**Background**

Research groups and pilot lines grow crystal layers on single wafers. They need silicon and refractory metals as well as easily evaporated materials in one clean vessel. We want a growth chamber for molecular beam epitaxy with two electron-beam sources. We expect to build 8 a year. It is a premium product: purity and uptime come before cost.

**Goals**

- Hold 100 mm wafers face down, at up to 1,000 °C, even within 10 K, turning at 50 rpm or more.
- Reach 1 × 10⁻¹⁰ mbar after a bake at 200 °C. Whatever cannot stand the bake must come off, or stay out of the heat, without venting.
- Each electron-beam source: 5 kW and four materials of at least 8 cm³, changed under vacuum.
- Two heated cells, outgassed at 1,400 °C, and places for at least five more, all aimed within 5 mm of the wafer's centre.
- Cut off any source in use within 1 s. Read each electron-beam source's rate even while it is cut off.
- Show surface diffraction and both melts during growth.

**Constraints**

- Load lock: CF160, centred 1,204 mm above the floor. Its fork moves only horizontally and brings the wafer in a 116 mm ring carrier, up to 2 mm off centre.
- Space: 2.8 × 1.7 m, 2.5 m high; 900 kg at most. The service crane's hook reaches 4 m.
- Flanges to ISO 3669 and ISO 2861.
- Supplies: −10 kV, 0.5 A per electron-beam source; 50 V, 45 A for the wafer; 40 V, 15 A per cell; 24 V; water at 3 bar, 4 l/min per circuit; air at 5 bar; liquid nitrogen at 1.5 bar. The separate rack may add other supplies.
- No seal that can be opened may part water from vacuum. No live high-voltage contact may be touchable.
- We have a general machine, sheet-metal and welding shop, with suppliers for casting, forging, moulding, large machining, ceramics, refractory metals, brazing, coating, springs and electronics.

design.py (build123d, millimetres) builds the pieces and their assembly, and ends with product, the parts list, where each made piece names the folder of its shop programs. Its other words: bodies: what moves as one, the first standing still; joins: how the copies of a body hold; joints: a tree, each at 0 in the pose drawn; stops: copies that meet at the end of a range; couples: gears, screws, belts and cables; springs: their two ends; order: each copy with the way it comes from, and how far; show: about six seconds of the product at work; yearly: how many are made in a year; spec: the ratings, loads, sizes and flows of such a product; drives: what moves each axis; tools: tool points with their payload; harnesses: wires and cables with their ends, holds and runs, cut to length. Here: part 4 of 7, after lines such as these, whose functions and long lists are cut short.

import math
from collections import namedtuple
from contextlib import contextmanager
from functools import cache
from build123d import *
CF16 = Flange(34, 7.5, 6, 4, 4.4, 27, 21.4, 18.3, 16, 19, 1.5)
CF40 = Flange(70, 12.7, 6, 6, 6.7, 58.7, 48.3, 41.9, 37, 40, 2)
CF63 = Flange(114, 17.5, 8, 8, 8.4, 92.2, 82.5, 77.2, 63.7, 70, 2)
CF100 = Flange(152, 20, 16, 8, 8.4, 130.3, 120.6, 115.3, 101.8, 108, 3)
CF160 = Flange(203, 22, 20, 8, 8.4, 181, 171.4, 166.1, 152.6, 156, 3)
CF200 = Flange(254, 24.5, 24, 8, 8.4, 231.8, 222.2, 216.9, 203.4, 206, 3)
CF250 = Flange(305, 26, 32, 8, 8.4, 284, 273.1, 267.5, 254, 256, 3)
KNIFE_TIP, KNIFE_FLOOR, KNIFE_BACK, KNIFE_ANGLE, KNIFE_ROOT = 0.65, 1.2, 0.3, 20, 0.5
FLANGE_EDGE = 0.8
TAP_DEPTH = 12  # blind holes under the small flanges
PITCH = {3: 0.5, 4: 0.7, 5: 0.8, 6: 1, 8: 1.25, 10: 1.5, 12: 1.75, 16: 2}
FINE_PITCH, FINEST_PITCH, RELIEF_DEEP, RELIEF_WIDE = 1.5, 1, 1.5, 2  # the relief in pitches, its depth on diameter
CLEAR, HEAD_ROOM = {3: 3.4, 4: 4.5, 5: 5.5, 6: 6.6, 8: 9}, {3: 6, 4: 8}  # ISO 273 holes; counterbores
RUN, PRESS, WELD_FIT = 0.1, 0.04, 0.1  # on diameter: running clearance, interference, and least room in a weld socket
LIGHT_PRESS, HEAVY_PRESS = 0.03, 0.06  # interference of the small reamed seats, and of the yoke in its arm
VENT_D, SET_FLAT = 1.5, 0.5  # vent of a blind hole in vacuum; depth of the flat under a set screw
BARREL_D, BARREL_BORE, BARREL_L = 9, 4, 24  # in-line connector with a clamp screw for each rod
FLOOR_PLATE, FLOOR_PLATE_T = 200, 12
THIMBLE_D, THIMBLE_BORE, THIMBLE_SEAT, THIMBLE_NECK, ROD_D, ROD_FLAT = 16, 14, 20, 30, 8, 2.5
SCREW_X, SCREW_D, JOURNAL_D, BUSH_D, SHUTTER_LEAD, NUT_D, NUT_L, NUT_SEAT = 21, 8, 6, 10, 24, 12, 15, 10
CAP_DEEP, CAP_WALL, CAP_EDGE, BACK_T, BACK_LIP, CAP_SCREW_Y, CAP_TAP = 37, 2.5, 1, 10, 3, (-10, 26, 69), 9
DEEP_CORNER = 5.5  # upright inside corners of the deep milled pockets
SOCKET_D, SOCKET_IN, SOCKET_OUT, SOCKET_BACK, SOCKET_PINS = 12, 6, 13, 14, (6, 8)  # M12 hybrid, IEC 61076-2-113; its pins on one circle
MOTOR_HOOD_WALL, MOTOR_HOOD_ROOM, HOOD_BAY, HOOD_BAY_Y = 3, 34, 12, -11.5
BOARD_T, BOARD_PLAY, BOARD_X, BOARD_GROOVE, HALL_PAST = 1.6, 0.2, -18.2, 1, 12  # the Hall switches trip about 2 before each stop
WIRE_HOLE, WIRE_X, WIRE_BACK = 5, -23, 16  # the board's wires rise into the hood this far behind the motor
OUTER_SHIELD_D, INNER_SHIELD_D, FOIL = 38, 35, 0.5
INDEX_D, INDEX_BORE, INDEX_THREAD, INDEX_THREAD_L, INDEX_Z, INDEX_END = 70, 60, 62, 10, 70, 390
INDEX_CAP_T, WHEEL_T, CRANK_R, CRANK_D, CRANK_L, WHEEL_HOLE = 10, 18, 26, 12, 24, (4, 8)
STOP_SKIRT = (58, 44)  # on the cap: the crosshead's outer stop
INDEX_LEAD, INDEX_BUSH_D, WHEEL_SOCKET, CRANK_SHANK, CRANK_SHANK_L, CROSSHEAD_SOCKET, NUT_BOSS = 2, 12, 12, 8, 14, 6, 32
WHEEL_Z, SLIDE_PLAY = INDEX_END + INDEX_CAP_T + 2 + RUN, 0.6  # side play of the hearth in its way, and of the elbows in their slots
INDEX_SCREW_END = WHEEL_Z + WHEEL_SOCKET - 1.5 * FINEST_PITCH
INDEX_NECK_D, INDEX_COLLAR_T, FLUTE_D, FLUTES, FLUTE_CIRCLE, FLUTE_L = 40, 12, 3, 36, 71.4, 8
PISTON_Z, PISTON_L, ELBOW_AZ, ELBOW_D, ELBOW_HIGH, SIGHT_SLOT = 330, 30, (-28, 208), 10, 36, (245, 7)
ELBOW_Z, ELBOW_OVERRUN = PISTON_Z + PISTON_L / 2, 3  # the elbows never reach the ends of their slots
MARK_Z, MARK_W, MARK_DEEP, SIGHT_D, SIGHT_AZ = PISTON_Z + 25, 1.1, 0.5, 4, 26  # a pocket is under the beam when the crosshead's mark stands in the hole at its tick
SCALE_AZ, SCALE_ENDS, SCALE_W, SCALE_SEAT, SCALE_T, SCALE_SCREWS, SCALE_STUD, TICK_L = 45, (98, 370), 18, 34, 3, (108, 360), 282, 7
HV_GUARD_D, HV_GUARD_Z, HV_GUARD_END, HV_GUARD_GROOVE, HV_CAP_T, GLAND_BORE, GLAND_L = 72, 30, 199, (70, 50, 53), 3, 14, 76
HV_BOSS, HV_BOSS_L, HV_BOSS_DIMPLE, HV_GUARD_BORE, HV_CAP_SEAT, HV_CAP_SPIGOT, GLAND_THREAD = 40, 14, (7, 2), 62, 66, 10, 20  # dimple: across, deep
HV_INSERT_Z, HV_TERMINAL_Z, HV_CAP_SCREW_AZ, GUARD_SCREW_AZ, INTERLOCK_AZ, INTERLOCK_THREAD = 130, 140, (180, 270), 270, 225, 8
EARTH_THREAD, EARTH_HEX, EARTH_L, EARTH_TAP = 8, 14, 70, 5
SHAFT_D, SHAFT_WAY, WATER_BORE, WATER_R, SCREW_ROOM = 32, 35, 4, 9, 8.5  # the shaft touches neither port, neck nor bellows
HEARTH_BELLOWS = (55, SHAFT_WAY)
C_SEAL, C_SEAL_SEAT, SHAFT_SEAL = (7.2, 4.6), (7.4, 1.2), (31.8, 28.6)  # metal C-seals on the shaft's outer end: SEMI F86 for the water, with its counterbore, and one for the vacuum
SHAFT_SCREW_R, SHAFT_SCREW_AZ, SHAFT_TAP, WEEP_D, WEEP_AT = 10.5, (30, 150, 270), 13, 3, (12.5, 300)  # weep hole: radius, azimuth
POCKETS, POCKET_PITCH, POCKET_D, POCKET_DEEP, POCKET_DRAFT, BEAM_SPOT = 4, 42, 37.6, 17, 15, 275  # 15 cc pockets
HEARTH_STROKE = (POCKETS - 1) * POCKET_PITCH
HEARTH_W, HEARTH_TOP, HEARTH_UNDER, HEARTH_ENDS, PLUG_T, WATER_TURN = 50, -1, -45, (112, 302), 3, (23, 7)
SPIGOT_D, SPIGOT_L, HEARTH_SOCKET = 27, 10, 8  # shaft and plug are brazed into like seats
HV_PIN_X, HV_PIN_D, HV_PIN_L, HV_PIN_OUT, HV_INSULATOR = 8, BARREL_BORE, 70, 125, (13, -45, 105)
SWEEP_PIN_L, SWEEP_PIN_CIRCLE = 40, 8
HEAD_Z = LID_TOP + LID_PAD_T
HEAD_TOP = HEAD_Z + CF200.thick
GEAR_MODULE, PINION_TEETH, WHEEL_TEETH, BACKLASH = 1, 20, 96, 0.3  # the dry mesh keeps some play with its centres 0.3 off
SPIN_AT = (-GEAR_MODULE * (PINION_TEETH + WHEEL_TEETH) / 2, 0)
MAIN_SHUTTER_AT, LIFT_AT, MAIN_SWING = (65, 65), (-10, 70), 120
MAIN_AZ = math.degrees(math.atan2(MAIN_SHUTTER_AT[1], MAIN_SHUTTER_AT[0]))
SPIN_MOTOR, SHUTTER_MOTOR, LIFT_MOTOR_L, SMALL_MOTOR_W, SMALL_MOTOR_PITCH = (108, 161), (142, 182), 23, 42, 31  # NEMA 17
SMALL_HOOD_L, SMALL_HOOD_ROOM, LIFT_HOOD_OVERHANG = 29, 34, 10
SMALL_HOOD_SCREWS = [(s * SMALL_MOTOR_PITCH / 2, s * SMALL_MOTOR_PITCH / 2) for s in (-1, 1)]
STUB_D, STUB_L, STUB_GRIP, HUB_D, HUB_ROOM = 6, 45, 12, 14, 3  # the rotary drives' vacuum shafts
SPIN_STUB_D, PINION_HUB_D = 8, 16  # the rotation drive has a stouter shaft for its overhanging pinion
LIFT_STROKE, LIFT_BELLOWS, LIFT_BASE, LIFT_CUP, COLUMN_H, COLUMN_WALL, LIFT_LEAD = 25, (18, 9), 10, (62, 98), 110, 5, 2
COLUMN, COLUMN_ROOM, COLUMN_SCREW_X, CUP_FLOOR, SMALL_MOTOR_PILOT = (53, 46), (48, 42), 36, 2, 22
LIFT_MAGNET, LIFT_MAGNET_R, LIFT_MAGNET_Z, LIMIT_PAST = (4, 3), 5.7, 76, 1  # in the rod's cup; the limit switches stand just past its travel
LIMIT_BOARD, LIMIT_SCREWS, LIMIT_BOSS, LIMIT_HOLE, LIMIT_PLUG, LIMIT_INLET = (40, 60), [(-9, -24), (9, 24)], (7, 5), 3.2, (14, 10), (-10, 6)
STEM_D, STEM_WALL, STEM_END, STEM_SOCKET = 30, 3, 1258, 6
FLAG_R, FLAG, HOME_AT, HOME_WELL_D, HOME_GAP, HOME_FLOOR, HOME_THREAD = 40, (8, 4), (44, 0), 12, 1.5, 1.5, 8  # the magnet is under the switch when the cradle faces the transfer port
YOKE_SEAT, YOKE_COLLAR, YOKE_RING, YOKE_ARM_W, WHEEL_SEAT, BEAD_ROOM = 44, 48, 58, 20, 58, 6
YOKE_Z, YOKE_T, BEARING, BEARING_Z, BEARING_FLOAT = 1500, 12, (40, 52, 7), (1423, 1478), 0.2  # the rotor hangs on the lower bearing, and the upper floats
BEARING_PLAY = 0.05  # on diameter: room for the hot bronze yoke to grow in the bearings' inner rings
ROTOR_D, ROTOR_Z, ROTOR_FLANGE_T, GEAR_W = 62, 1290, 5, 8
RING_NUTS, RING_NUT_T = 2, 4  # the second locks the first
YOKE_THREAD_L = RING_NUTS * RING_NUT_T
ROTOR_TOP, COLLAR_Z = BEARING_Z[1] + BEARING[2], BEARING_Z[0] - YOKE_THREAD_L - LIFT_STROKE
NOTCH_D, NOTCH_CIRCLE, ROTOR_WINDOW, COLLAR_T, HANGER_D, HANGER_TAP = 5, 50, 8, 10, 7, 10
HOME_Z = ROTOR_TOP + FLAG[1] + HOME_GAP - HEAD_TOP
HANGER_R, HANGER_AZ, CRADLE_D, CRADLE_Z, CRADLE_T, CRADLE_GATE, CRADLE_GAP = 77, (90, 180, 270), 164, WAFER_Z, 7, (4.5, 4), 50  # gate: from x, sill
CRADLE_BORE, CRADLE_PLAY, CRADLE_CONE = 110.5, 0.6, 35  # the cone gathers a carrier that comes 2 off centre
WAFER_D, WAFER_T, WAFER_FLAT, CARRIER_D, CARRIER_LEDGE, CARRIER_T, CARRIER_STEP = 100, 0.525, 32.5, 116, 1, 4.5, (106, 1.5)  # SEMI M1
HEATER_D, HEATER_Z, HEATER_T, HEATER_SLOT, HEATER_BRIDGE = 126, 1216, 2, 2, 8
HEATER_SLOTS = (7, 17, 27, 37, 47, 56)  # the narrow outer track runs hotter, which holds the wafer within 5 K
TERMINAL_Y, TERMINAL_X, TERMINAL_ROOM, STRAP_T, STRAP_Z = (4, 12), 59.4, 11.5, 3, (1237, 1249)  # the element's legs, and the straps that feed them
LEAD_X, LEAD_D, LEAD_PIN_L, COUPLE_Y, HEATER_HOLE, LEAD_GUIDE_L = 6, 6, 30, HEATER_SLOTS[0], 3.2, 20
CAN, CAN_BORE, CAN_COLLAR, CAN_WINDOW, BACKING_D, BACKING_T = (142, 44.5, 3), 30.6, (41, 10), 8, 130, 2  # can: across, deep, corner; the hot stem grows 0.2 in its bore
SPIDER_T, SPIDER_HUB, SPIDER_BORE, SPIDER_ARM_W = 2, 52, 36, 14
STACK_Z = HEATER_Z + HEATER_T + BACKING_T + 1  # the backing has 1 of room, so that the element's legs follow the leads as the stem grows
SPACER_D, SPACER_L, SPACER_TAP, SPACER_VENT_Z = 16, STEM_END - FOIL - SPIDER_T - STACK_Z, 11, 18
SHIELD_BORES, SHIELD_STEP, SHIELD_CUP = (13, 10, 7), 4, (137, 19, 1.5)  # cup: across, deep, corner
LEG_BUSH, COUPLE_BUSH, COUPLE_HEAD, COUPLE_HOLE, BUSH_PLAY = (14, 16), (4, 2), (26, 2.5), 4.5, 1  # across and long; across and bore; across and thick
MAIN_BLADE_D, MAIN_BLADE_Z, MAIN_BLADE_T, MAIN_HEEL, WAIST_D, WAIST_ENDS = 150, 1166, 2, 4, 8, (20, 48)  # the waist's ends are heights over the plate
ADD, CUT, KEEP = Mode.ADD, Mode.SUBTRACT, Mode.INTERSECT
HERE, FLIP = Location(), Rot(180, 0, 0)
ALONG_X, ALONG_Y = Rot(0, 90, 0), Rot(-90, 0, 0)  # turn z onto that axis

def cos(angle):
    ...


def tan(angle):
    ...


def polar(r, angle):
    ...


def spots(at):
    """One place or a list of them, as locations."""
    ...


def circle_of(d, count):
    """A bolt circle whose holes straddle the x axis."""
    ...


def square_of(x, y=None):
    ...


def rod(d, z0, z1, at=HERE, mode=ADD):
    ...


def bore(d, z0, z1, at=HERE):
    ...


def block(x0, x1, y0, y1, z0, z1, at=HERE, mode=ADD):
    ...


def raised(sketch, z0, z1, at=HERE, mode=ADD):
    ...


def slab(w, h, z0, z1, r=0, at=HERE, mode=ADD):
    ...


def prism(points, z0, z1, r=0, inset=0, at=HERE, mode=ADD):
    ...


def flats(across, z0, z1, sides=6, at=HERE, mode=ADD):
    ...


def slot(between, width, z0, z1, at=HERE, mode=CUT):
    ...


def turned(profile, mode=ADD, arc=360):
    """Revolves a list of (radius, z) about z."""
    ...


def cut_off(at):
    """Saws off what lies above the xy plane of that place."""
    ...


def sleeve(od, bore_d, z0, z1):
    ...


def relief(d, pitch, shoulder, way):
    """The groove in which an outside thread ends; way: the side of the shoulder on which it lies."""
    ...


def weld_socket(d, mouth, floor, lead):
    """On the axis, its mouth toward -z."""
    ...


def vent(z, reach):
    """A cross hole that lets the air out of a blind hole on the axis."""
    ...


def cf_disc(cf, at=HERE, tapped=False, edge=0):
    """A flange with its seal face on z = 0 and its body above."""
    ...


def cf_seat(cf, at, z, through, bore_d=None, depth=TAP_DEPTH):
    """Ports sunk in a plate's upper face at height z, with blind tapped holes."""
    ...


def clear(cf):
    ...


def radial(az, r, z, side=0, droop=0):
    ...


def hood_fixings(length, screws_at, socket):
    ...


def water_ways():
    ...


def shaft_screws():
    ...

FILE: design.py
def shaft_profile():
    """From the hearth to the land inside the vacuum seal, whose bevel is the gutter to the weep hole."""
    start, end = -CF250.thick - HEARTH_ENDS[0] - HEARTH_SOCKET, PISTON_Z + CROSSHEAD_SOCKET
    spigot, shank, land, seat = (SPIGOT_D - RUN) / 2, (SHAFT_D - RUN) / 2, SHAFT_SEAL[1] / 2 - RUN, end - C_SEAL_SEAT[1]
    return [(spigot, start), (spigot, start + SPIGOT_L), (shank, start + SPIGOT_L), (shank, seat), (land, seat), (land, end - 0.5), (land - 0.5, end)]


def make_hearth_shaft():
    """Brazed to the hearth, it takes the water out to air unbroken: the water's seals lie on its outer end, on the air side of the vacuum seal.
    Unscrewed from the crosshead, it draws out with the hearth, so that no gasket is captive."""
    profile = shaft_profile()
    start, end = profile[0][1], profile[-1][1]
    with BuildPart() as shaft:
        turned([(0, start), *profile, (0, end)])
        bore(WATER_BORE, start, end, water_ways())
        bore(C_SEAL_SEAT[0], end - C_SEAL_SEAT[1], end, water_ways())
        bore(5, end - SHAFT_TAP, end, shaft_screws())
        bore(SCREW_ROOM, PISTON_Z - HEARTH_STROKE, end)
    return shaft.part


def make_index_neck():
    with BuildPart() as neck:
        cf_disc(CF40)
        rod(INDEX_NECK_D, CF40.thick, INDEX_Z - INDEX_COLLAR_T)
        rod(INDEX_D, INDEX_Z - INDEX_COLLAR_T, INDEX_Z)
        rod(INDEX_THREAD, INDEX_Z, INDEX_Z + INDEX_THREAD_L)
        relief(INDEX_THREAD, FINE_PITCH, INDEX_Z, 1)
        bore(SHAFT_WAY, 0, INDEX_Z + INDEX_THREAD_L)
    return neck.part


def make_hearth_bellows():
    return sleeve(*HEARTH_BELLOWS, 0, PISTON_Z - INDEX_Z - INDEX_THREAD_L)  # the envelope of its diaphragms


def elbow_places():
    """Where the water elbows seat on the crosshead, z outward and x toward the flange."""
    return [Rot(0, 0, az) * Pos(INDEX_BORE / 2, 0, ELBOW_Z) * ALONG_X for az in ELBOW_AZ]


def make_crosshead():
    end = PISTON_Z + PISTON_L
    with BuildPart() as head:
        rod(INDEX_BORE - RUN, PISTON_Z, end)
        rod(NUT_BOSS, end, end + NUT_L - NUT_SEAT)
        add(sleeve(INDEX_BORE, INDEX_BORE - RUN - 2 * MARK_DEEP, MARK_Z - MARK_W / 2, MARK_Z + MARK_W / 2), mode=CUT)
        weld_socket(SHAFT_D, PISTON_Z, PISTON_Z + CROSSHEAD_SOCKET, 1)
        bore(CLEAR[5], PISTON_Z, end + NUT_L, shaft_screws())
        bore(WEEP_D, PISTON_Z, end + NUT_L, polar(*WEEP_AT))
        bore(SCREW_ROOM, PISTON_Z, end)
        bore(NUT_D, end - NUT_SEAT, end + NUT_L)
        bore(WATER_BORE, PISTON_Z, ELBOW_Z + WATER_BORE, water_ways())
        bore(WATER_BORE + 1, WATER_R - INDEX_BORE / 2, 0, elbow_places())
        bore(ELBOW_D, -TAP_DEPTH, 0, elbow_places())
    return head.part


def make_water_elbow():
    out = Pos(0, 0, ELBOW_HIGH) * Rot(0, -90, 0)
    with BuildPart() as elbow:
        rod(ELBOW_D, -9, ELBOW_HIGH)
        flats(14, 8, 22)
        slab(14, 14, ELBOW_HIGH - 7, ELBOW_HIGH + 7, 3)
        rod(10, 0, 16, out)
        flats(14, 14, 27, at=out)
        bore(5, -9, ELBOW_HIGH + 2)
        bore(6, 0, 27, out)
    return elbow.part


def on_scale(z, lift=0):
    return Rot(0, 0, SCALE_AZ) * Pos(SCALE_SEAT + lift, 0, z) * ALONG_X


def sight_holes():
    return [Rot(0, 0, SIGHT_AZ) * Pos(INDEX_D / 2, 0, MARK_Z - k * POCKET_PITCH) * ALONG_X for k in range(POCKETS)]


def make_index_tube():
    with BuildPart() as tube:
        add(sleeve(INDEX_D, INDEX_BORE, INDEX_Z, INDEX_END))
        for z in (INDEX_Z, INDEX_END - TAP_DEPTH):
            bore(INDEX_THREAD, z, z + TAP_DEPTH)
        slot(HEARTH_STROKE + 2 * ELBOW_OVERRUN, ELBOW_D + SLIDE_PLAY, -5, 10, [p * Pos(HEARTH_STROKE / 2, 0) for p in elbow_places()])
        slot(*SIGHT_SLOT, -5, 10, [p * Pos(SIGHT_SLOT[0] / 2, 0) for p in elbow_places()])  # too narrow for the elbows; the test gas reaches the bellows through it
        slab(SCALE_ENDS[1] - SCALE_ENDS[0] + 2, 30, 0, 5, at=on_scale(sum(SCALE_ENDS) / 2), mode=CUT)
        bore(3, -6, 0, [on_scale(z) for z in (*SCALE_SCREWS, SCALE_STUD)])
        bore(SIGHT_D, -6, 0, sight_holes())
    return tube.part


def scale_ticks():
    """One for each pocket."""
    return [(k * POCKET_PITCH - MARK_Z, -SCALE_W / 2) for k in range(POCKETS)]


def make_index_scale():
    """x runs toward the flange, from the drive's seal face."""
    with BuildPart() as strip:
        block(-SCALE_ENDS[1], -SCALE_ENDS[0], -SCALE_W / 2, SCALE_W / 2, 0, SCALE_T)
        bore(CLEAR[3], 0, SCALE_T, [(-z, 0) for z in (*SCALE_SCREWS, SCALE_STUD)])
        slab(0.4, 2 * TICK_L, SCALE_T - 0.3, SCALE_T, at=scale_ticks(), mode=CUT)
    return strip.part


def make_index_cap():
    with BuildPart() as cap:
        rod(INDEX_D, 0, INDEX_CAP_T)
        chamfer(cap.edges().filter_by(GeomType.CIRCLE), 1)
        rod(INDEX_THREAD, -INDEX_THREAD_L, 0)
        relief(INDEX_THREAD, FINE_PITCH, 0, -1)
        add(sleeve(*STOP_SKIRT, PISTON_Z + PISTON_L - INDEX_END, -INDEX_THREAD_L))
        bore(INDEX_BUSH_D, -INDEX_THREAD_L, INDEX_CAP_T)
    return cap.part


def make_index_screw():
    """The hand wheel is screwed onto its end, and so bears the pull of the vacuum; a set screw on the flat turns it."""
    collar, end = INDEX_END - INDEX_THREAD_L - RUN, INDEX_SCREW_END
    with BuildPart() as screw:
        rod(SCREW_D, PISTON_Z - HEARTH_STROKE + 12, end)
        rod(18, collar - 4, collar)
        block(-SCREW_D, SCREW_D, -SCREW_D, SET_FLAT - SCREW_D / 2, end - 8, end, mode=CUT)
    return screw.part


def wheel_set_screw():
    return Pos(0, SET_FLAT - SCREW_D / 2 - 16, WHEEL_T / 2 - 2) * Rot(90, 0, 0)


def make_hand_wheel():
    with BuildPart() as wheel:
        rod(INDEX_D, 0, WHEEL_T)
        chamfer(wheel.edges().filter_by(GeomType.CIRCLE), 1.5)
        bore(FLUTE_D, 0, FLUTE_L, circle_of(FLUTE_CIRCLE, FLUTES))
        bore(SCREW_D, 0, WHEEL_SOCKET)
        bore(6, -18, 0, wheel_set_screw())
        bore(CLEAR[6], 0, INDEX_D / 2, wheel_set_screw())
        bore(CRANK_SHANK, 0, WHEEL_T, (0, CRANK_R))
        bore(WHEEL_HOLE[0], WHEEL_T - WHEEL_HOLE[1], WHEEL_T, (0, -CRANK_R))
    return wheel.part


def make_crank_pin():
    with BuildPart() as pin:
        rod(CRANK_D, 0, CRANK_L)
        chamfer(pin.edges().sort_by(Axis.Z)[-1], 2)
        rod(CRANK_SHANK + LIGHT_PRESS, -CRANK_SHANK_L, 0)
    return pin.part


def hv_pins():
    return [(-HV_PIN_X, 0), (HV_PIN_X, 0)]


def on_boss(az, lift=0):
    """On the round of the feedthrough's boss, z outward."""
    return Rot(0, 0, az) * Pos((HV_BOSS - RUN) / 2 + lift, 0, HV_GUARD_Z + HV_BOSS_L / 2) * ALONG_X

def make_hv_feedthrough():
    across, deep = HV_BOSS_DIMPLE
    with BuildPart() as plug:
        cf_disc(CF40)
        rod(clear(CF40), CF40.thick, HV_GUARD_Z)
        rod(HV_BOSS + 4, HV_GUARD_Z - 3, HV_GUARD_Z)
        rod(HV_BOSS - RUN, HV_GUARD_Z, HV_GUARD_Z + HV_BOSS_L)
        chamfer(plug.faces().sort_by(Axis.Z)[-1].edges(), 2)
        bore(across, -deep, 0, on_boss(GUARD_SCREW_AZ))
        rod(*HV_INSULATOR, hv_pins())
        rod(HV_PIN_D, -HV_PIN_L, HV_PIN_OUT, hv_pins())
    return plug.part


def make_interlock_switch():
    """In the earthed foot of the guard, with a line of its own. Its plunger leaves the boss after 7, while the live contacts are still 13 deep on their pins."""
    wall = (HV_GUARD_D - HV_BOSS + RUN) / 2
    with BuildPart() as switch:
        rod(4, 0, 3)
        fillet(switch.edges().sort_by(Axis.Z)[0], 1.5)
        rod(INTERLOCK_THREAD, 3, wall + 12)  # its outer end is the M8 socket
        flats(10, wall, wall + 3)
    return switch.part


def make_hv_plug_insert():
    """Comes off with the guard; it holds nothing but the filament's two contacts."""
    nose, (across, _, tip) = HV_GUARD_Z + HV_BOSS_L + 1, HV_INSULATOR
    with BuildPart() as insert:
        rod(HV_BOSS + 4, nose, HV_INSERT_Z)
        rod(HV_CAP_SEAT - RUN, HV_INSERT_Z, HV_GUARD_END - HV_CAP_SPIGOT)
        bore(HV_GUARD_BORE - 2, HV_TERMINAL_Z, HV_GUARD_END)
        bore(across + 1, nose, tip + 1, hv_pins())
        bore(HV_PIN_D, tip, HV_PIN_OUT + 1, hv_pins())
    return insert.part


def guard_set_screw():
    return on_boss(GUARD_SCREW_AZ, 16 - HV_BOSS_DIMPLE[1])


def hv_cap_screws(z):
    """z: the guard's end."""
    return [Rot(0, 0, az) * Pos(HV_GUARD_D / 2, 0, z - HV_CAP_SPIGOT / 2) * ALONG_X for az in HV_CAP_SCREW_AZ]


def make_hv_guard():
    with BuildPart() as guard:
        rod(HV_GUARD_D, HV_GUARD_Z, HV_GUARD_END)
        chamfer(guard.edges().sort_by(Axis.Z)[0], 2)
        add(sleeve(HV_GUARD_D, *HV_GUARD_GROOVE), mode=CUT)
        bore(HV_BOSS, HV_GUARD_Z, HV_GUARD_END)
        bore(HV_GUARD_BORE, HV_GUARD_Z + HV_BOSS_L, HV_GUARD_END)
        bore(HV_CAP_SEAT, HV_INSERT_Z, HV_GUARD_END)
        bore(6, -16, 3, guard_set_screw())
        bore(INTERLOCK_THREAD, -1, HV_GUARD_D, on_boss(INTERLOCK_AZ))
        bore(CLEAR[3], -4, 0, hv_cap_screws(HV_GUARD_END))
    return guard.part


def make_hv_cap():
    with BuildPart() as cap:
        rod(HV_GUARD_D, 0, HV_CAP_T)
        rod(HV_CAP_SEAT - RUN, -HV_CAP_SPIGOT, 0)
        bore(GLAND_THREAD, -HV_CAP_SPIGOT, HV_CAP_T)
        bore(3, -CAP_TAP - 1, 0, hv_cap_screws(0))
    return cap.part


def make_hv_gland():
    with BuildPart() as gland:
        rod(20, -10, 0)
        rod(29, 0, 30)
        flats(27, 30, 46)
        bore(GLAND_BORE, -10, 46)
    return gland.part


def make_hv_gland_boot():
    with BuildPart() as boot:
        turned([(GLAND_BORE / 2, 46), (13, 46), (10, GLAND_L), (GLAND_BORE / 2, GLAND_L)])
    return boot.part


def make_sweep_feedthrough():
    with BuildPart() as plug:
        cf_disc(CF16)
        rod(18, CF16.thick, 32)
        rod(26, 32, 88)
        for z in (56, 68, 80):
            rod(29, z, z + 6)
        rod(20, 88, 112)
        slab(26, 26, 100, 103, 3)
        bore(14, 102, 112)
        rod(1.5, -SWEEP_PIN_L, KNIFE_FLOOR, circle_of(SWEEP_PIN_CIRCLE, 4))
    return plug.part


def make_earth_post():
    with BuildPart() as post:
        rod(EARTH_THREAD, -10, 0)
        relief(EARTH_THREAD, PITCH[EARTH_THREAD], 0, -1)
        flats(EARTH_HEX, 0, EARTH_HEX, at=Rot(0, 0, 30))
        rod(10, EARTH_HEX, EARTH_L)
        bore(EARTH_TAP, EARTH_L - TAP_DEPTH, EARTH_L)
    return post.part


# ======== Manipulator
def gear_teeth(teeth, z0, z1):
    """Involute spur teeth of 20 degrees, one of them on +x."""
    pitch = GEAR_MODULE * teeth / 2
    base, root, tip = pitch * cos(20), pitch - 1.25 * GEAR_MODULE, pitch + GEAR_MODULE
    start = max(base, root)

    def half(r):
        roll = math.acos(base / r)
        return math.degrees((math.pi * GEAR_MODULE - BACKLASH) / (4 * pitch) + tan(20) - math.radians(20) - math.tan(roll) + roll)

    with BuildSketch() as tooth:
        with BuildLine():
            for s in (-1, 1):
                ThreePointArc(*[polar(r, s * half(r)) for r in (start, pitch, tip)])
            Line(polar(tip, -half(tip)), polar(tip, half(tip)))
            Polyline(polar(start, half(start)), polar(root - 1, half(start)), polar(root - 1, -half(start)), polar(start, -half(start)))
        make_face()
    with BuildSketch() as plan:
        Circle(root)
        with PolarLocations(0, teeth):
            add(tooth.sketch)
    raised(plan.sketch, z0, z1)


def column_screws():
    return [Pos(s * COLUMN_SCREW_X, 0) for s in (-1, 1)]


def make_head_flange():
    with BuildPart() as flange:
        cf_disc(CF200, edge=FLANGE_EDGE)
        cf_seat(CF40, HERE, CF200.thick, CF200.thick, STEM_D - 2 * STEM_WALL)
        cf_seat(CF16, [SPIN_AT, MAIN_SHUTTER_AT, LIFT_AT], CF200.thick, CF200.thick)
        bore(STEM_D, 0, STEM_SOCKET)
        bore(HOME_WELL_D, 0, CF200.thick, HOME_AT)
        bore(4, CF200.thick - TAP_DEPTH, CF200.thick, [Pos(*LIFT_AT) * p for p in column_screws()])
    return flange.part


def make_home_well():
    """Blind, and welded into the flange from the vacuum side: the switch stays in air."""
    with BuildPart() as well:
        rod(HOME_WELL_D - WELD_FIT, HOME_Z, 0)
        bore(HOME_THREAD - FINEST_PITCH, HOME_Z + HOME_FLOOR, 0)
        bore(HOME_THREAD, -TAP_DEPTH, 0)
    return well.part


def make_home_switch():
    with BuildPart() as switch:
        rod(6.5, HOME_Z + HOME_FLOOR + 1, 0)
        rod(HOME_THREAD, -10, 14)  # its upper end is the M8 socket
        flats(10, 0, 4)
    return switch.part


def make_home_magnet():
    with BuildPart() as magnet:
        flats(7, 0, FLAG[1])
        rod(4, -6, 0)
    return magnet.part


def can_screws():
    """Their tips stand loose in the stem's holes, so that the hot stem is free to grow."""
    return [Rot(0, 0, az) * Pos(CAN_COLLAR[0] / 2, 0, CAN_COLLAR[1] / 2) * ALONG_X for az in (0, 120, 240)]


def stem_holes():
    return [Pos(0, 0, (HEATER_HOLE - 3) / 2) * p * Pos(0, 0, (STEM_D - CAN_COLLAR[0]) / 2) for p in can_screws()]


def make_heater_stem():
    """Carries the heater, and is the way on which the yoke slides."""
    with BuildPart() as stem:
        add(sleeve(STEM_D - RUN, STEM_D - 2 * STEM_WALL, 0, HEAD_Z + STEM_SOCKET - STEM_END))
        bore(HEATER_HOLE, -STEM_WALL - 1, 0, stem_holes())
    return stem.part


def make_rotary_drive(motor, stub):
    """A magnetic rotary feedthrough under its stepper motor."""
    low, high = motor
    with BuildPart() as drive:
        rod(39.5, 3, CF16.thick)
        cf_disc(CF16)
        rod(16, CF16.thick, low - 40)
        rod(25, low - 40, low - 14)
        rod(STUB_D, low - 14, low)
        rod(HUB_D, low - 11, low - 3)  # the coupling, open between the motor's posts
        slab(4, 6, CF16.thick, low, at=[(-17.3, 0), (17.3, 0)])
        slab(SMALL_MOTOR_W, SMALL_MOTOR_W, low, high, 2)
        bore(3, high - 6, high, square_of(SMALL_MOTOR_PITCH))
        bore(stub + RUN, 0, 40)
        bore(STUB_D + 4 + RUN, 20, 40 + RUN)
    return drive.part


def small_socket():
    return Pos(0, SMALL_MOTOR_W / 2, SMALL_HOOD_L - SOCKET_BACK) * ALONG_Y


def small_hood(overhang):
    with BuildPart() as hood:
        slab(SMALL_MOTOR_W + overhang, SMALL_MOTOR_W, 0, SMALL_HOOD_L, 2, (overhang / 2, 0))
        bore(SMALL_HOOD_ROOM, 0, SMALL_HOOD_L - MOTOR_HOOD_WALL)
        hood_fixings(SMALL_HOOD_L, SMALL_HOOD_SCREWS, small_socket())
    return hood.part


def make_rotary_motor_hood():
    return small_hood(0)


def limit_inlet():
    """Where the limit board's wires enter the lift motor's hood, z outward."""
    return Pos(LIMIT_INLET[0], SMALL_MOTOR_W / 2, LIMIT_INLET[1]) * ALONG_Y


def make_lift_motor_hood():
    with BuildPart() as hood:
        add(small_hood(LIFT_HOOD_OVERHANG))
        bore(WIRE_HOLE, -SMALL_MOTOR_W / 2, 0, limit_inlet())
    return hood.part


def make_rotary_drive_shaft(stub):
    with BuildPart() as shaft:
        rod(stub, -STUB_L, 40)
        rod(STUB_D + 4, 20, 40)  # the inner magnet rotor, which carries the shaft's weight
        block(-stub, stub, stub / 2 - SET_FLAT, stub, 3 - STUB_L, STUB_GRIP - 3 - STUB_L, mode=CUT)
    return shaft.part


def hub_set_screw(stub):
    """In a hub whose origin is the end of the drive's shaft."""
    return Pos(0, stub / 2 - SET_FLAT + 5, STUB_GRIP / 2) * ALONG_Y


def drive_hub(across, stub, end):
    rod(across, end, STUB_GRIP)
    bore(stub, -HUB_ROOM, STUB_GRIP)
    vent(-HUB_ROOM / 2, across)
    bore(4, -6, 1, hub_set_screw(stub))


def pinion_ends():
    """The pinion is long enough for the rotor's wheel to stay in mesh over the lift."""
    top = ROTOR_TOP + 1 - (HEAD_TOP - STUB_L)
    return top - GEAR_W - LIFT_STROKE - 2, top


def make_pinion():
    with BuildPart() as pinion:
        gear_teeth(PINION_TEETH, *pinion_ends())
        drive_hub(PINION_HUB_D, SPIN_STUB_D, pinion_ends()[1])
    return pinion.part


def make_main_shutter_shaft():
    """The heel on its end keys the plate; the wafer carrier passes its waist."""
    end = MAIN_BLADE_Z + MAIN_BLADE_T - (HEAD_TOP - STUB_L)
    with BuildPart() as shaft:
        drive_hub(HUB_D, STUB_D, end - MAIN_BLADE_T)
        block(-HUB_D, HUB_D, -HUB_D, MAIN_HEEL, end - MAIN_BLADE_T, end, mode=CUT)
        add(sleeve(HUB_D + 1, WAIST_D, end + WAIST_ENDS[0], end + WAIST_ENDS[1]), mode=CUT)
        bore(4, end, end + TAP_DEPTH + 2)
        vent(end + TAP_DEPTH + 1, HUB_D)
    return shaft.part


def make_main_shutter_plate():
    with BuildPart() as blade:
        rod(MAIN_BLADE_D, 0, MAIN_BLADE_T)
        prism([(-40, -30), (MAIN_HEEL, -8), (MAIN_HEEL, 8), (-40, 30)], 0, MAIN_BLADE_T, 3, at=Pos(*MAIN_SHUTTER_AT) * Rot(0, 0, MAIN_AZ))
        bore(CLEAR[4], 0, MAIN_BLADE_T, MAIN_SHUTTER_AT)
    return blade.part


def make_lift_flange():
    with BuildPart() as flange:
        cf_disc(CF16)
        rod(LIFT_BELLOWS[0], CF16.thick, LIFT_BASE)
        bore(ROD_D + 0.5, 0, LIFT_BASE)
    return flange.part


def make_lift_bellows():
    return sleeve(*LIFT_BELLOWS, 0, LIFT_CUP[0] - LIFT_BASE)  # the envelope of its diaphragms


def lift_magnet_seat():
    return Pos(0, -LIFT_MAGNET_R, LIFT_MAGNET_Z) * Rot(90, 0, 0)


def make_lift_magnet():
    with BuildPart() as magnet:
        rod(LIFT_MAGNET[0], 0, LIFT_MAGNET[1])
    return magnet.part


def make_lift_rod():
    end, (low, high) = YOKE_Z + YOKE_T - HEAD_TOP, LIFT_CUP
    with BuildPart() as stem:
        rod(ROD_D, end, low)
        rod(LIFT_BELLOWS[0], low, high)
        bore(SCREW_D + 1, low + CUP_FLOOR, high)
        bore(NUT_D, high - NUT_SEAT, high)
        bore(LIFT_MAGNET[0] + RUN, 0, 2 * LIFT_MAGNET[1], lift_magnet_seat())
        bore(4, end, end + TAP_DEPTH)
        vent(end + TAP_DEPTH - 1, ROD_D)
    return stem.part


def limit_seat():
    """The limit board's place on the column's two bosses, level with the middle of the magnet's travel."""
    return radial(90, COLUMN[1] / 2 - COLUMN_ROOM[1] + LIMIT_BOSS[1], LIFT_MAGNET_Z - LIFT_STROKE / 2)


def make_limit_board():
    """Two Hall switches stop the lift's motor before the yoke meets its stops."""
    with BuildPart() as board:
        slab(*LIMIT_BOARD, 0, BOARD_T, 1)
        bore(LIMIT_HOLE, 0, BOARD_T, LIMIT_SCREWS)
    return board.part


def make_lift_column():
    """A channel on two feet, open to the back, with the motor on its roof."""
    (wide, deep), (room, room_deep), toe, across = COLUMN, COLUMN_ROOM, COLUMN_SCREW_X + 5, Rot(90, 0, 0)
    with BuildSketch() as outline:
        Rectangle(wide, COLUMN_H, align=(Align.CENTER, Align.MIN))
        Rectangle(2 * toe, COLUMN_WALL, align=(Align.CENTER, Align.MIN))
        fillet(outline.vertices().group_by(Axis.Y)[1].sort_by(Axis.X)[1:3], DEEP_CORNER)
    with BuildPart() as column:
        raised(outline.sketch, -deep / 2, deep / 2, across)
        slab(room, 2 * (COLUMN_H - COLUMN_WALL), -deep / 2, room_deep - deep / 2, DEEP_CORNER, across, CUT)
        bore(SMALL_MOTOR_PILOT + RUN, COLUMN_H - COLUMN_WALL, COLUMN_H)
        bore(CLEAR[3], COLUMN_H - COLUMN_WALL, COLUMN_H, square_of(SMALL_MOTOR_PITCH))
        bore(CLEAR[4], 0, COLUMN_WALL, column_screws())
        bosses = [limit_seat() * p for p in spots(LIMIT_SCREWS)]
        rod(LIMIT_BOSS[0], -LIMIT_BOSS[1], 0, bosses)
        bore(3, -LIMIT_BOSS[1] - 0.5, 0, bosses)
    return column.part


def make_lift_motor():
    with BuildPart() as motor:
        slab(SMALL_MOTOR_W, SMALL_MOTOR_W, 0, LIFT_MOTOR_L, 3)
        rod(SMALL_MOTOR_PILOT, -2, 0)
        bore(SCREW_D + RUN, -2, LIFT_MOTOR_L - 4)
        bore(3, LIFT_MOTOR_L - 6, LIFT_MOTOR_L, square_of(SMALL_MOTOR_PITCH))
        bore(3, 0, 4.5, square_of(SMALL_MOTOR_PITCH))
    return motor.part


def make_lift_screw():
    with BuildPart() as screw:
        rod(SCREW_D, LIFT_CUP[0] + 4 - COLUMN_H, LIFT_MOTOR_L - 4)
    return screw.part


def make_lift_yoke():
    """Slides on the heater stem and carries the rotor's bearings; it hangs by its collar in the arm, whose underside is z = 0."""
    low, high = BEARING_Z[0] - YOKE_THREAD_L - YOKE_Z, HEAD_Z + KNIFE_FLOOR - YOKE_Z
    with BuildPart() as yoke:
        rod(BEARING[0] - BEARING_PLAY, low, 0)
        rod(YOKE_SEAT + HEAVY_PRESS, ROTOR_TOP - YOKE_Z, YOKE_T)
        rod(YOKE_COLLAR, YOKE_T, high)
        bore(STEM_D, low, high)
        bore(STEM_D + 2 * BEAD_ROOM, high - BEAD_ROOM, high)  # clears the stem's weld
    return yoke.part


def make_yoke_arm():
    """Along x, from the stem to the lift rod."""
    reach = math.hypot(*LIFT_AT)
    with BuildPart() as arm:
        with BuildSketch() as plan:
            Circle(YOKE_RING / 2)
            SlotCenterPoint((reach / 2, 0), (reach, 0), YOKE_ARM_W)
            fillet(plan.vertices().filter_by_position(Axis.X, 1, YOKE_RING / 2), 8)
        extrude(amount=YOKE_T)
        bore(YOKE_SEAT, 0, YOKE_T)
        bore(CLEAR[4], 0, YOKE_T, (reach, 0))
    return arm.part


def make_bearing_inner():  # the rings are drawn without their balls
    return sleeve(BEARING[0] + 5, BEARING[0], 0, BEARING[2])


def make_bearing_outer():
    return sleeve(BEARING[1], BEARING[0] + 5 + RUN, 0, BEARING[2])


def make_bearing_spacer():
    return sleeve(BEARING[0] + 4, BEARING[0] + RUN, BEARING[2], BEARING_Z[1] - BEARING_Z[0])


def make_ring_nut():
    with BuildPart() as nut:
        rod(BEARING[0] + 9, -RING_NUT_T, -1)
        rod(BEARING[0] + 4, -1, 0)
        bore(BEARING[0], -RING_NUT_T, 0)
        bore(NOTCH_D, -RING_NUT_T, -RING_NUT_T / 2, circle_of(NOTCH_CIRCLE, 4))  # for a pin socket
    return nut.part


def hangers():
    return [Pos(*polar(HANGER_R, az)) for az in HANGER_AZ]


def make_rotor():
    top = ROTOR_TOP - ROTOR_Z
    with BuildPart() as rotor:
        rod(WHEEL_SEAT - WELD_FIT, 0, ROTOR_FLANGE_T)
        rod(ROTOR_D, ROTOR_FLANGE_T, top - GEAR_W)
        rod(WHEEL_SEAT - RUN / 2, top - GEAR_W, top)
        bore(ROTOR_WINDOW, -ROTOR_D, ROTOR_D, Pos(0, 0, COLLAR_Z - COLLAR_T / 2 - ROTOR_Z) * ALONG_X)  # reaches the stop collar's screw
        bore(BEARING[1] - 3, 0, top)
        bore(BEARING[1], top - BEARING[2] - BEARING_FLOAT, top)
        bore(BEARING[1], 0, BEARING_Z[0] + BEARING[2] - ROTOR_Z)
        bore(BEARING[1] + 1, 0, BEARING_Z[0] - ROTOR_Z)
    return rotor.part


def make_rotor_plate():
    with BuildPart() as plate:
        add(sleeve(CRADLE_D + 2, WHEEL_SEAT, 0, ROTOR_FLANGE_T))
        bore(CLEAR[4], 0, ROTOR_FLANGE_T, hangers())
    return plate.part


def make_rotor_wheel():
    with BuildPart() as wheel:
        gear_teeth(WHEEL_TEETH, 0, GEAR_W)
        bore(WHEEL_SEAT, 0, GEAR_W)
        bore(4, 0, GEAR_W, (FLAG_R, 0))
    return wheel.part


def make_stop_collar():
    with BuildPart() as collar:
        add(sleeve(STEM_D + 16, STEM_D, -COLLAR_T, 0))
        bore(4, 0, STEM_D, Pos(0, 0, -COLLAR_T / 2) * ALONG_X)
    return collar.part


def make_cradle_hanger():
    high = ROTOR_Z - CRADLE_Z - CRADLE_T
    with BuildPart() as hanger:
        rod(4, 1 - CRADLE_T, 0)
        relief(4, PITCH[4], 0, -1)
        rod(HANGER_D, 0, high)
        bore(4, high - HANGER_TAP, high)
        vent(high - HANGER_TAP + 1, HANGER_D)
    return hanger.part


def make_cradle_ring():
    """The carrier hangs through it, so that nothing shades the grazing electron beam; toward the transfer port it is low and open,
    so that it sinks past the transfer arm's paddle and leaves the carrier on it."""
    seat, floor = (CARRIER_D + CRADLE_PLAY) / 2, CARRIER_STEP[1]
    with BuildPart() as ring:
        add(sleeve(CRADLE_D, CRADLE_BORE, 0, CRADLE_T))
        turned([(0, floor), (seat, floor), (seat + (CRADLE_T - floor) * tan(CRADLE_CONE), CRADLE_T), (0, CRADLE_T)], CUT)
        block(CRADLE_GATE[0], CRADLE_D, -CRADLE_D, CRADLE_D, CRADLE_GATE[1], CRADLE_T, mode=CUT)
        block(0, CRADLE_D, -CRADLE_GAP / 2, CRADLE_GAP / 2, 0, CRADLE_T, mode=CUT)
        bore(4, 0, CRADLE_T, hangers())
    return ring.part


def make_wafer_carrier():
    """Its step drops into the recess of the transfer arm's paddle, and keeps the wafer's face off it."""
    with BuildPart() as carrier:
        rod(CARRIER_STEP[0], -CARRIER_LEDGE, CARRIER_STEP[1])
        rod(CARRIER_D, CARRIER_STEP[1], CARRIER_T - CARRIER_LEDGE)
        bore(WAFER_D - 5, -CARRIER_LEDGE, 0)
        bore(WAFER_D + 0.6, 0, CARRIER_T)
    return carrier.part


def make_wafer():
    with BuildPart() as wafer:
        rod(WAFER_D, 0, WAFER_T)
        cut_off(Pos(math.sqrt(WAFER_D ** 2 - WAFER_FLAT ** 2) / 2, 0) * ALONG_X)
    return wafer.part


def make_retaining_ring():
    return sleeve(WAFER_D + 0.2, WAFER_D - 7, 0, 2)


def heater_leads():
    return [Pos(-LEAD_X, 0), Pos(LEAD_X, 0)]


def make_heater_feedthrough():
    with BuildPart() as plug:
        cf_disc(CF40)
        rod(44, CF40.thick, 44)
        rod(62, 44, 72)
        rod(28, 72, 96)
        rod(CF16.od, 96, 103)
        bore(24, 88, 103)  # the socket: two pins for the heater, two for the thermocouple
        rod(5, 88, 100, heater_leads())
        rod(1.5, 88, 100, [(0, -COUPLE_Y), (0, COUPLE_Y)])
        rod(BARREL_BORE, -LEAD_PIN_L, KNIFE_FLOOR, heater_leads())
        rod(1.5, HEATER_Z - 2 - HEAD_TOP, KNIFE_FLOOR, (0, COUPLE_Y))  # thermocouple
    return plug.part


def both_sides(at=HERE):
    """The heater is the same after half a turn."""
    return [Rot(0, 0, az) * at for az in (0, 180)]


def strap_screw(x, y):
    return Pos(x, y, sum(STRAP_Z) / 2) * ALONG_Y


def terminal_rooms():
    return both_sides(Pos(TERMINAL_X, sum(TERMINAL_Y) / 2))


def spacers():
    return circle_of(2 * HEATER_SLOTS[-2], 4)


def make_heater_lead():
    high, flat = HEAD_TOP - LEAD_PIN_L - STRAP_Z[0], STRAP_Z[1] - STRAP_Z[0]
    with BuildPart() as lead:
        rod(LEAD_D, 0, high - BARREL_L / 2)
        rod(BARREL_BORE, 0, high)
        block(-LEAD_D, LEAD_D, TERMINAL_Y[0] - STRAP_T, LEAD_D, 0, flat, mode=CUT)
        bore(3, -LEAD_D, LEAD_D, Pos(0, 0, flat / 2) * ALONG_Y)
    return lead.part


def make_heater_strap():
    """Stands on edge between a lead and a leg of the element; x is the radius."""
    half = (STRAP_Z[1] - STRAP_Z[0]) / 2
    with BuildPart() as strap:
        block(LEAD_X - 4, HEATER_D / 2, -half, half, 0, STRAP_T)
        bore(HEATER_HOLE, 0, STRAP_T, (LEAD_X, 0))
        bore(3, 0, STRAP_T, (TERMINAL_X, 0))
    return strap.part


def make_foil_washer():
    return sleeve(HEAD_ROOM[3], HEATER_HOLE, 0, FOIL)


def make_lead_guide():
    """Lies on the straps, and centres the leads in the stem."""
    with BuildPart() as guide:
        rod(STEM_D - 2 * STEM_WALL - SLIDE_PLAY, 0, LEAD_GUIDE_L)
        bore(LEAD_D + 2 * RUN, 0, LEAD_GUIDE_L, heater_leads())
        bore(HEATER_HOLE, 0, LEAD_GUIDE_L, both_sides(Pos(0, COUPLE_Y)))  # for the thermocouple, and to pump the stem
    return guide.part


def spun_cup(across, deep, corner):
    """Its mouth looks toward +z."""
    rod(across, -FOIL, deep)
    fillet(edges().sort_by(Axis.Z)[0], corner + FOIL)
    offset(amount=-FOIL, openings=faces().sort_by(Axis.Z)[-1])


def can_windows():
    """For the key at the straps' screws; z outward."""
    return [FLIP * Pos(0, 0, FOIL - STEM_END) * p for p in both_sides(strap_screw(LEAD_X, CAN[0] / 2))]


def make_heater_can():
    with BuildPart() as can:
        spun_cup(*CAN)
        bore(SPIDER_BORE, -FOIL, 0)
        bore(CLEAR[3], -FOIL, 0, spacers())
        bore(CAN_WINDOW, -3, 0, can_windows())
    return can.part


def make_can_collar():
    with BuildPart() as collar:
        add(sleeve(CAN_COLLAR[0], CAN_BORE, 0, CAN_COLLAR[1]))
        add(sleeve(SPIDER_BORE - WELD_FIT, CAN_BORE, -FOIL - SPIDER_T, 0))
        bore(3, -6, 0, can_screws())
    return collar.part


def make_heater_spider():
    """Welded to the collar under the can's roof; the heater hangs from its arms."""
    with BuildPart() as spider:
        rod(SPIDER_HUB, 0, SPIDER_T)
        slot(2 * HEATER_SLOTS[-2], SPIDER_ARM_W, 0, SPIDER_T, [Rot(0, 0, az) for az in (45, 135)], ADD)
        bore(SPIDER_BORE, 0, SPIDER_T)
        bore(CLEAR[3], 0, SPIDER_T, spacers())
    return spider.part


def make_heater_element():
    """The current winds in from one leg through one half, crosses in the middle and winds out to the other leg.
    The legs have four times the outer track's section and rise through the shields, so their contacts stay far cooler."""
    half = HEATER_SLOT / 2
    with BuildPart() as element:
        with BuildSketch():
            Circle(HEATER_D / 2)
            for r in HEATER_SLOTS[::-1]:
                Circle(r + half, mode=CUT)
                Circle(r - half)
            for k, r in enumerate(HEATER_SLOTS):
                turn = math.degrees(math.atan2(half + HEATER_BRIDGE / 2, r))
                with Locations(*both_sides(Rot(0, 0, 180 - turn if k % 2 else turn) * Pos(r - half / 2, 0))):
                    Rectangle(3 * HEATER_SLOT, HEATER_BRIDGE + half)
            with Locations(*both_sides(Pos(HEATER_SLOTS[0], 0))):
                Rectangle(HEATER_D, HEATER_SLOT, align=(Align.MIN, Align.CENTER), mode=CUT)
        extrude(amount=HEATER_T)
        with BuildSketch():
            with Locations(*terminal_rooms()):
                Rectangle(TERMINAL_ROOM, TERMINAL_Y[1] - TERMINAL_Y[0])
            Circle(HEATER_D / 2, mode=KEEP)
            Circle(HEATER_SLOTS[-1] + half, mode=CUT)
        extrude(amount=STRAP_Z[1] - HEATER_Z)
        bore(HEATER_HOLE, 0, HEATER_T, spacers())
        bore(COUPLE_HOLE, 0, HEATER_T, (0, COUPLE_Y))
        bore(HEATER_HOLE, *TERMINAL_Y, [Pos(0, 0, -HEATER_Z) * p for p in both_sides(strap_screw(TERMINAL_X, 0))])
    return element.part


def shield_holes(seat):
    """Diameters and places: for the bushes of the legs, the spacers, and the bush of the thermocouple."""
    return [(LEG_BUSH[0] + BUSH_PLAY, terminal_rooms()), (seat, spacers()), (COUPLE_BUSH[0] + BUSH_PLAY, [Pos(0, COUPLE_Y)])]


def backing_holes():
    return [(TERMINAL_ROOM, terminal_rooms()), (SHIELD_BORES[-1], spacers()), (COUPLE_HOLE, [Pos(0, COUPLE_Y)])]


def heater_disc(thick, holes):
    with BuildPart() as plate:
        rod(BACKING_D, 0, thick)
        for d, at in holes:
            bore(d, 0, thick, at)
    return plate.part


def make_heater_backing():
    return heater_disc(BACKING_T, backing_holes())


def make_shield_spacer():
    """A post that hangs from the spider; each of its steps carries a shield, and the screw in its foot two of the element's tracks."""
    foot = HEATER_Z + HEATER_T - STACK_Z
    with BuildPart() as spacer:
        rod(SHIELD_BORES[-1] - SLIDE_PLAY, foot, SPACER_L)
        for k, d in enumerate((SPACER_D, *SHIELD_BORES[:-1]), 1):
            rod(d - SLIDE_PLAY, 0, k * SHIELD_STEP)
        bore(3 - PITCH[3], foot, SPACER_L)
        for z in (foot, SPACER_L - SPACER_TAP):
            bore(3, z, z + SPACER_TAP)
        vent(SPACER_VENT_Z, SPACER_D)
    return spacer.part


def make_leg_bush():
    """Stands on the backing round a leg of the element, through all three shields."""
    return sleeve(LEG_BUSH[0], TERMINAL_ROOM, 0, LEG_BUSH[1])


def make_couple_bush():
    """Takes the thermocouple through shields and element. Its head lies on the shield cup, 1 under the leads, and would catch one that slipped."""
    (across, hole), tip = COUPLE_BUSH, HEATER_Z - 1 - STACK_Z - 3 * SHIELD_STEP - FOIL
    with BuildPart() as bush:
        rod(COUPLE_HEAD[0], 0, COUPLE_HEAD[1])
        rod(across, tip, 0)
        turned([(0, tip), (hole / 2, tip), (hole / 2, COUPLE_HEAD[1] - 1.5), (hole / 2 + 1.5, COUPLE_HEAD[1]), (0, COUPLE_HEAD[1])], CUT)
    return bush.part


def make_heater_shield():
    return heater_disc(FOIL, shield_holes(SHIELD_BORES[0]))


def make_second_heater_shield():
    return heater_disc(FOIL, shield_holes(SHIELD_BORES[1]))


def cup_holes():
    """Diameters and places, in the cup as it lies mouth up."""
    return [(d, [FLIP * p * FLIP for p in at]) for d, at in shield_holes(SHIELD_BORES[2])]


def make_heater_shield_cup():
    """The third shield, which reaches round the heater's rim."""
    with BuildPart() as cup:
        spun_cup(*SHIELD_CUP)
        for d, at in cup_holes():
            bore(d, -FOIL, SHIELD_CUP[2], at)
    return cup.part


# ======== Putting it together: each call places copies, and notes their body, their joins and their step of the order
PLACES, BODIES, ORDER = {}, {"frame": []}, []
JOINS, JOINTS, STOPS, COUPLES, DRIVES, SPRINGS, HARNESSES = [], [], [], [], [], [], []
BENCHES = [ORDER]
OUT, IN, UP, DOWN = (0, 0, 1), (0, 0, -1), (0, 1, 0), (0, -1, 0)  # in a port's frame


def point(frame, *p):
    return [round(v, 4) for v in (frame * Pos(*p or (0, 0, 0))).position]


def heading(frame, way=OUT):
    return [round(v, 7) for v in (frame * Pos(*way)).position - frame.position]


def place(piece, at, body=None, **joins):
    PLACES.setdefault(piece, []).append(at)
    name = f"{piece}-{len(PLACES[piece])}"
    if body:
        BODIES.setdefault(body, []).append(name)
    for how, others in joins.items():
        JOINS.extend([name, other, how] for other in ([others] if isinstance(others, str) else others))
    return name


def step(names, frame=HERE, way=OUT, travel=60, **words):
    first = not BENCHES[-1]
    BENCHES[-1].append({"put": names, **({} if first else words or {"from": heading(frame, way), "travel": travel})})
    return names


def fit(piece, at, way=OUT, travel=60, body=None, **joins):
    """One copy, which comes from that side of its own frame."""
    return step([place(piece, at, body, **joins)], at, way, travel)[0]


def fit_all(piece, frame, places, travel, body=None, **joins):
    """Copies that all come down their own z, side by side."""
    places = [frame * p for p in spots(places)]
    return step([place(piece, at, body, **joins) for at in places], places[0], OUT, travel)


@contextmanager
def aside(name, frame=HERE, way=OUT, travel=60, **words):
    """Built on the bench, then fitted as one."""
    BENCHES.append([])
    yield
    steps = BENCHES.pop()
    BENCHES[-1].append({"group": name, "steps": steps})
    step(["@" + name], frame, way, travel, **words)


CF_NAME = {CF16: "CF16", CF40: "CF40", CF63: "CF63", CF100: "CF100", CF160: "CF160", CF200: "CF200", CF250: "CF250"}


def screws(d, length, frame, places=HERE, body=None):
    return fit_all(f"Screw M{d}x{length}", frame, places, length + 1, body)


def vented(d, length, frame, places=HERE, body=None):
    """Screws that are drilled through, for blind holes in vacuum."""
    return fit_all(f"Vented screw M{d}x{length}", frame, places, length + 1, body)


def gasket(cf, frame):
    fit(f"Gasket {CF_NAME[cf]}", frame, travel=8)


def lead_in(piece, at, lift, out, past):
    """A fastener that comes along the outside of a body, then in to its hole."""
    step([place(piece, at)], path=[heading(at, way) for way in ((0, 0, lift), (out, 0, 0), (0, 0, past))])


def bolt_up(cf, frame, grip, length, nuts=False, singly=False, round_body=None):
    """A flange's ring of bolts, their heads at that height over the seal face; singly, or round a body, where something stands over them."""
    ring, bolt = circle_of(cf.circle, cf.bolts), f"{'Screw' if cf == CF16 else 'Bolt'} M{cf.bolt}x{length}"
    for at in ring if singly or round_body else [ring]:
        if round_body:
            lead_in(bolt, frame * Pos(0, 0, grip) * at, length + 1, *round_body)
        else:
            fit_all(bolt, frame * Pos(0, 0, grip), at, length + 1)
    for at in ring if nuts else []:
        seat, lift = frame * Pos(0, 0, -cf.thick) * FLIP * at, length - grip - cf.thick + 0.5
        past_the_rim = at.position.X < 0 if cf == CF100 else grip == CF63.thick and not singly  # a flap's knob bars one side
        if past_the_rim:
            lead_in(f"Nut M{cf.bolt}", seat, lift, 22, -250)
        else:
            fit(f"Nut M{cf.bolt}", seat, travel=lift)


def flange_on(piece, cf, frame, length, nuts=False, travel=30, also=(), **way):
    """Gasket, piece and bolts; also: the other parts of a bought unit."""
    gasket(cf, frame)
    step([place(name, frame) for name in (piece, *also)], frame, OUT, travel)
    bolt_up(cf, frame, cf.thick, length, nuts, **way)


def joint(name, kind, frame, way=OUT, on="frame", **words):
    JOINTS.append({"name": name, "type": kind, "on": on, "moves": name, "at": point(frame), "axis": heading(frame, way), **words})


def stop(name, at, *between):
    STOPS.append({"joint": name, "at": at, "between": list(between)})

def levelling_foot(frame, under):
    foot = [place("Foot base", frame), place("Foot stud", frame)]
    with aside(f"foot {len(PLACES['Foot base'])}", frame, IN):
        step(foot)
        fit("Lock nut M16", frame * Pos(0, 0, under - FLOOR_PLATE_T) * FLIP, IN)
    JOINS.append([foot[0], fit("Floor plate", frame * Pos(0, 0, -FLOOR_PLATE_T), IN, 20), "rests"])
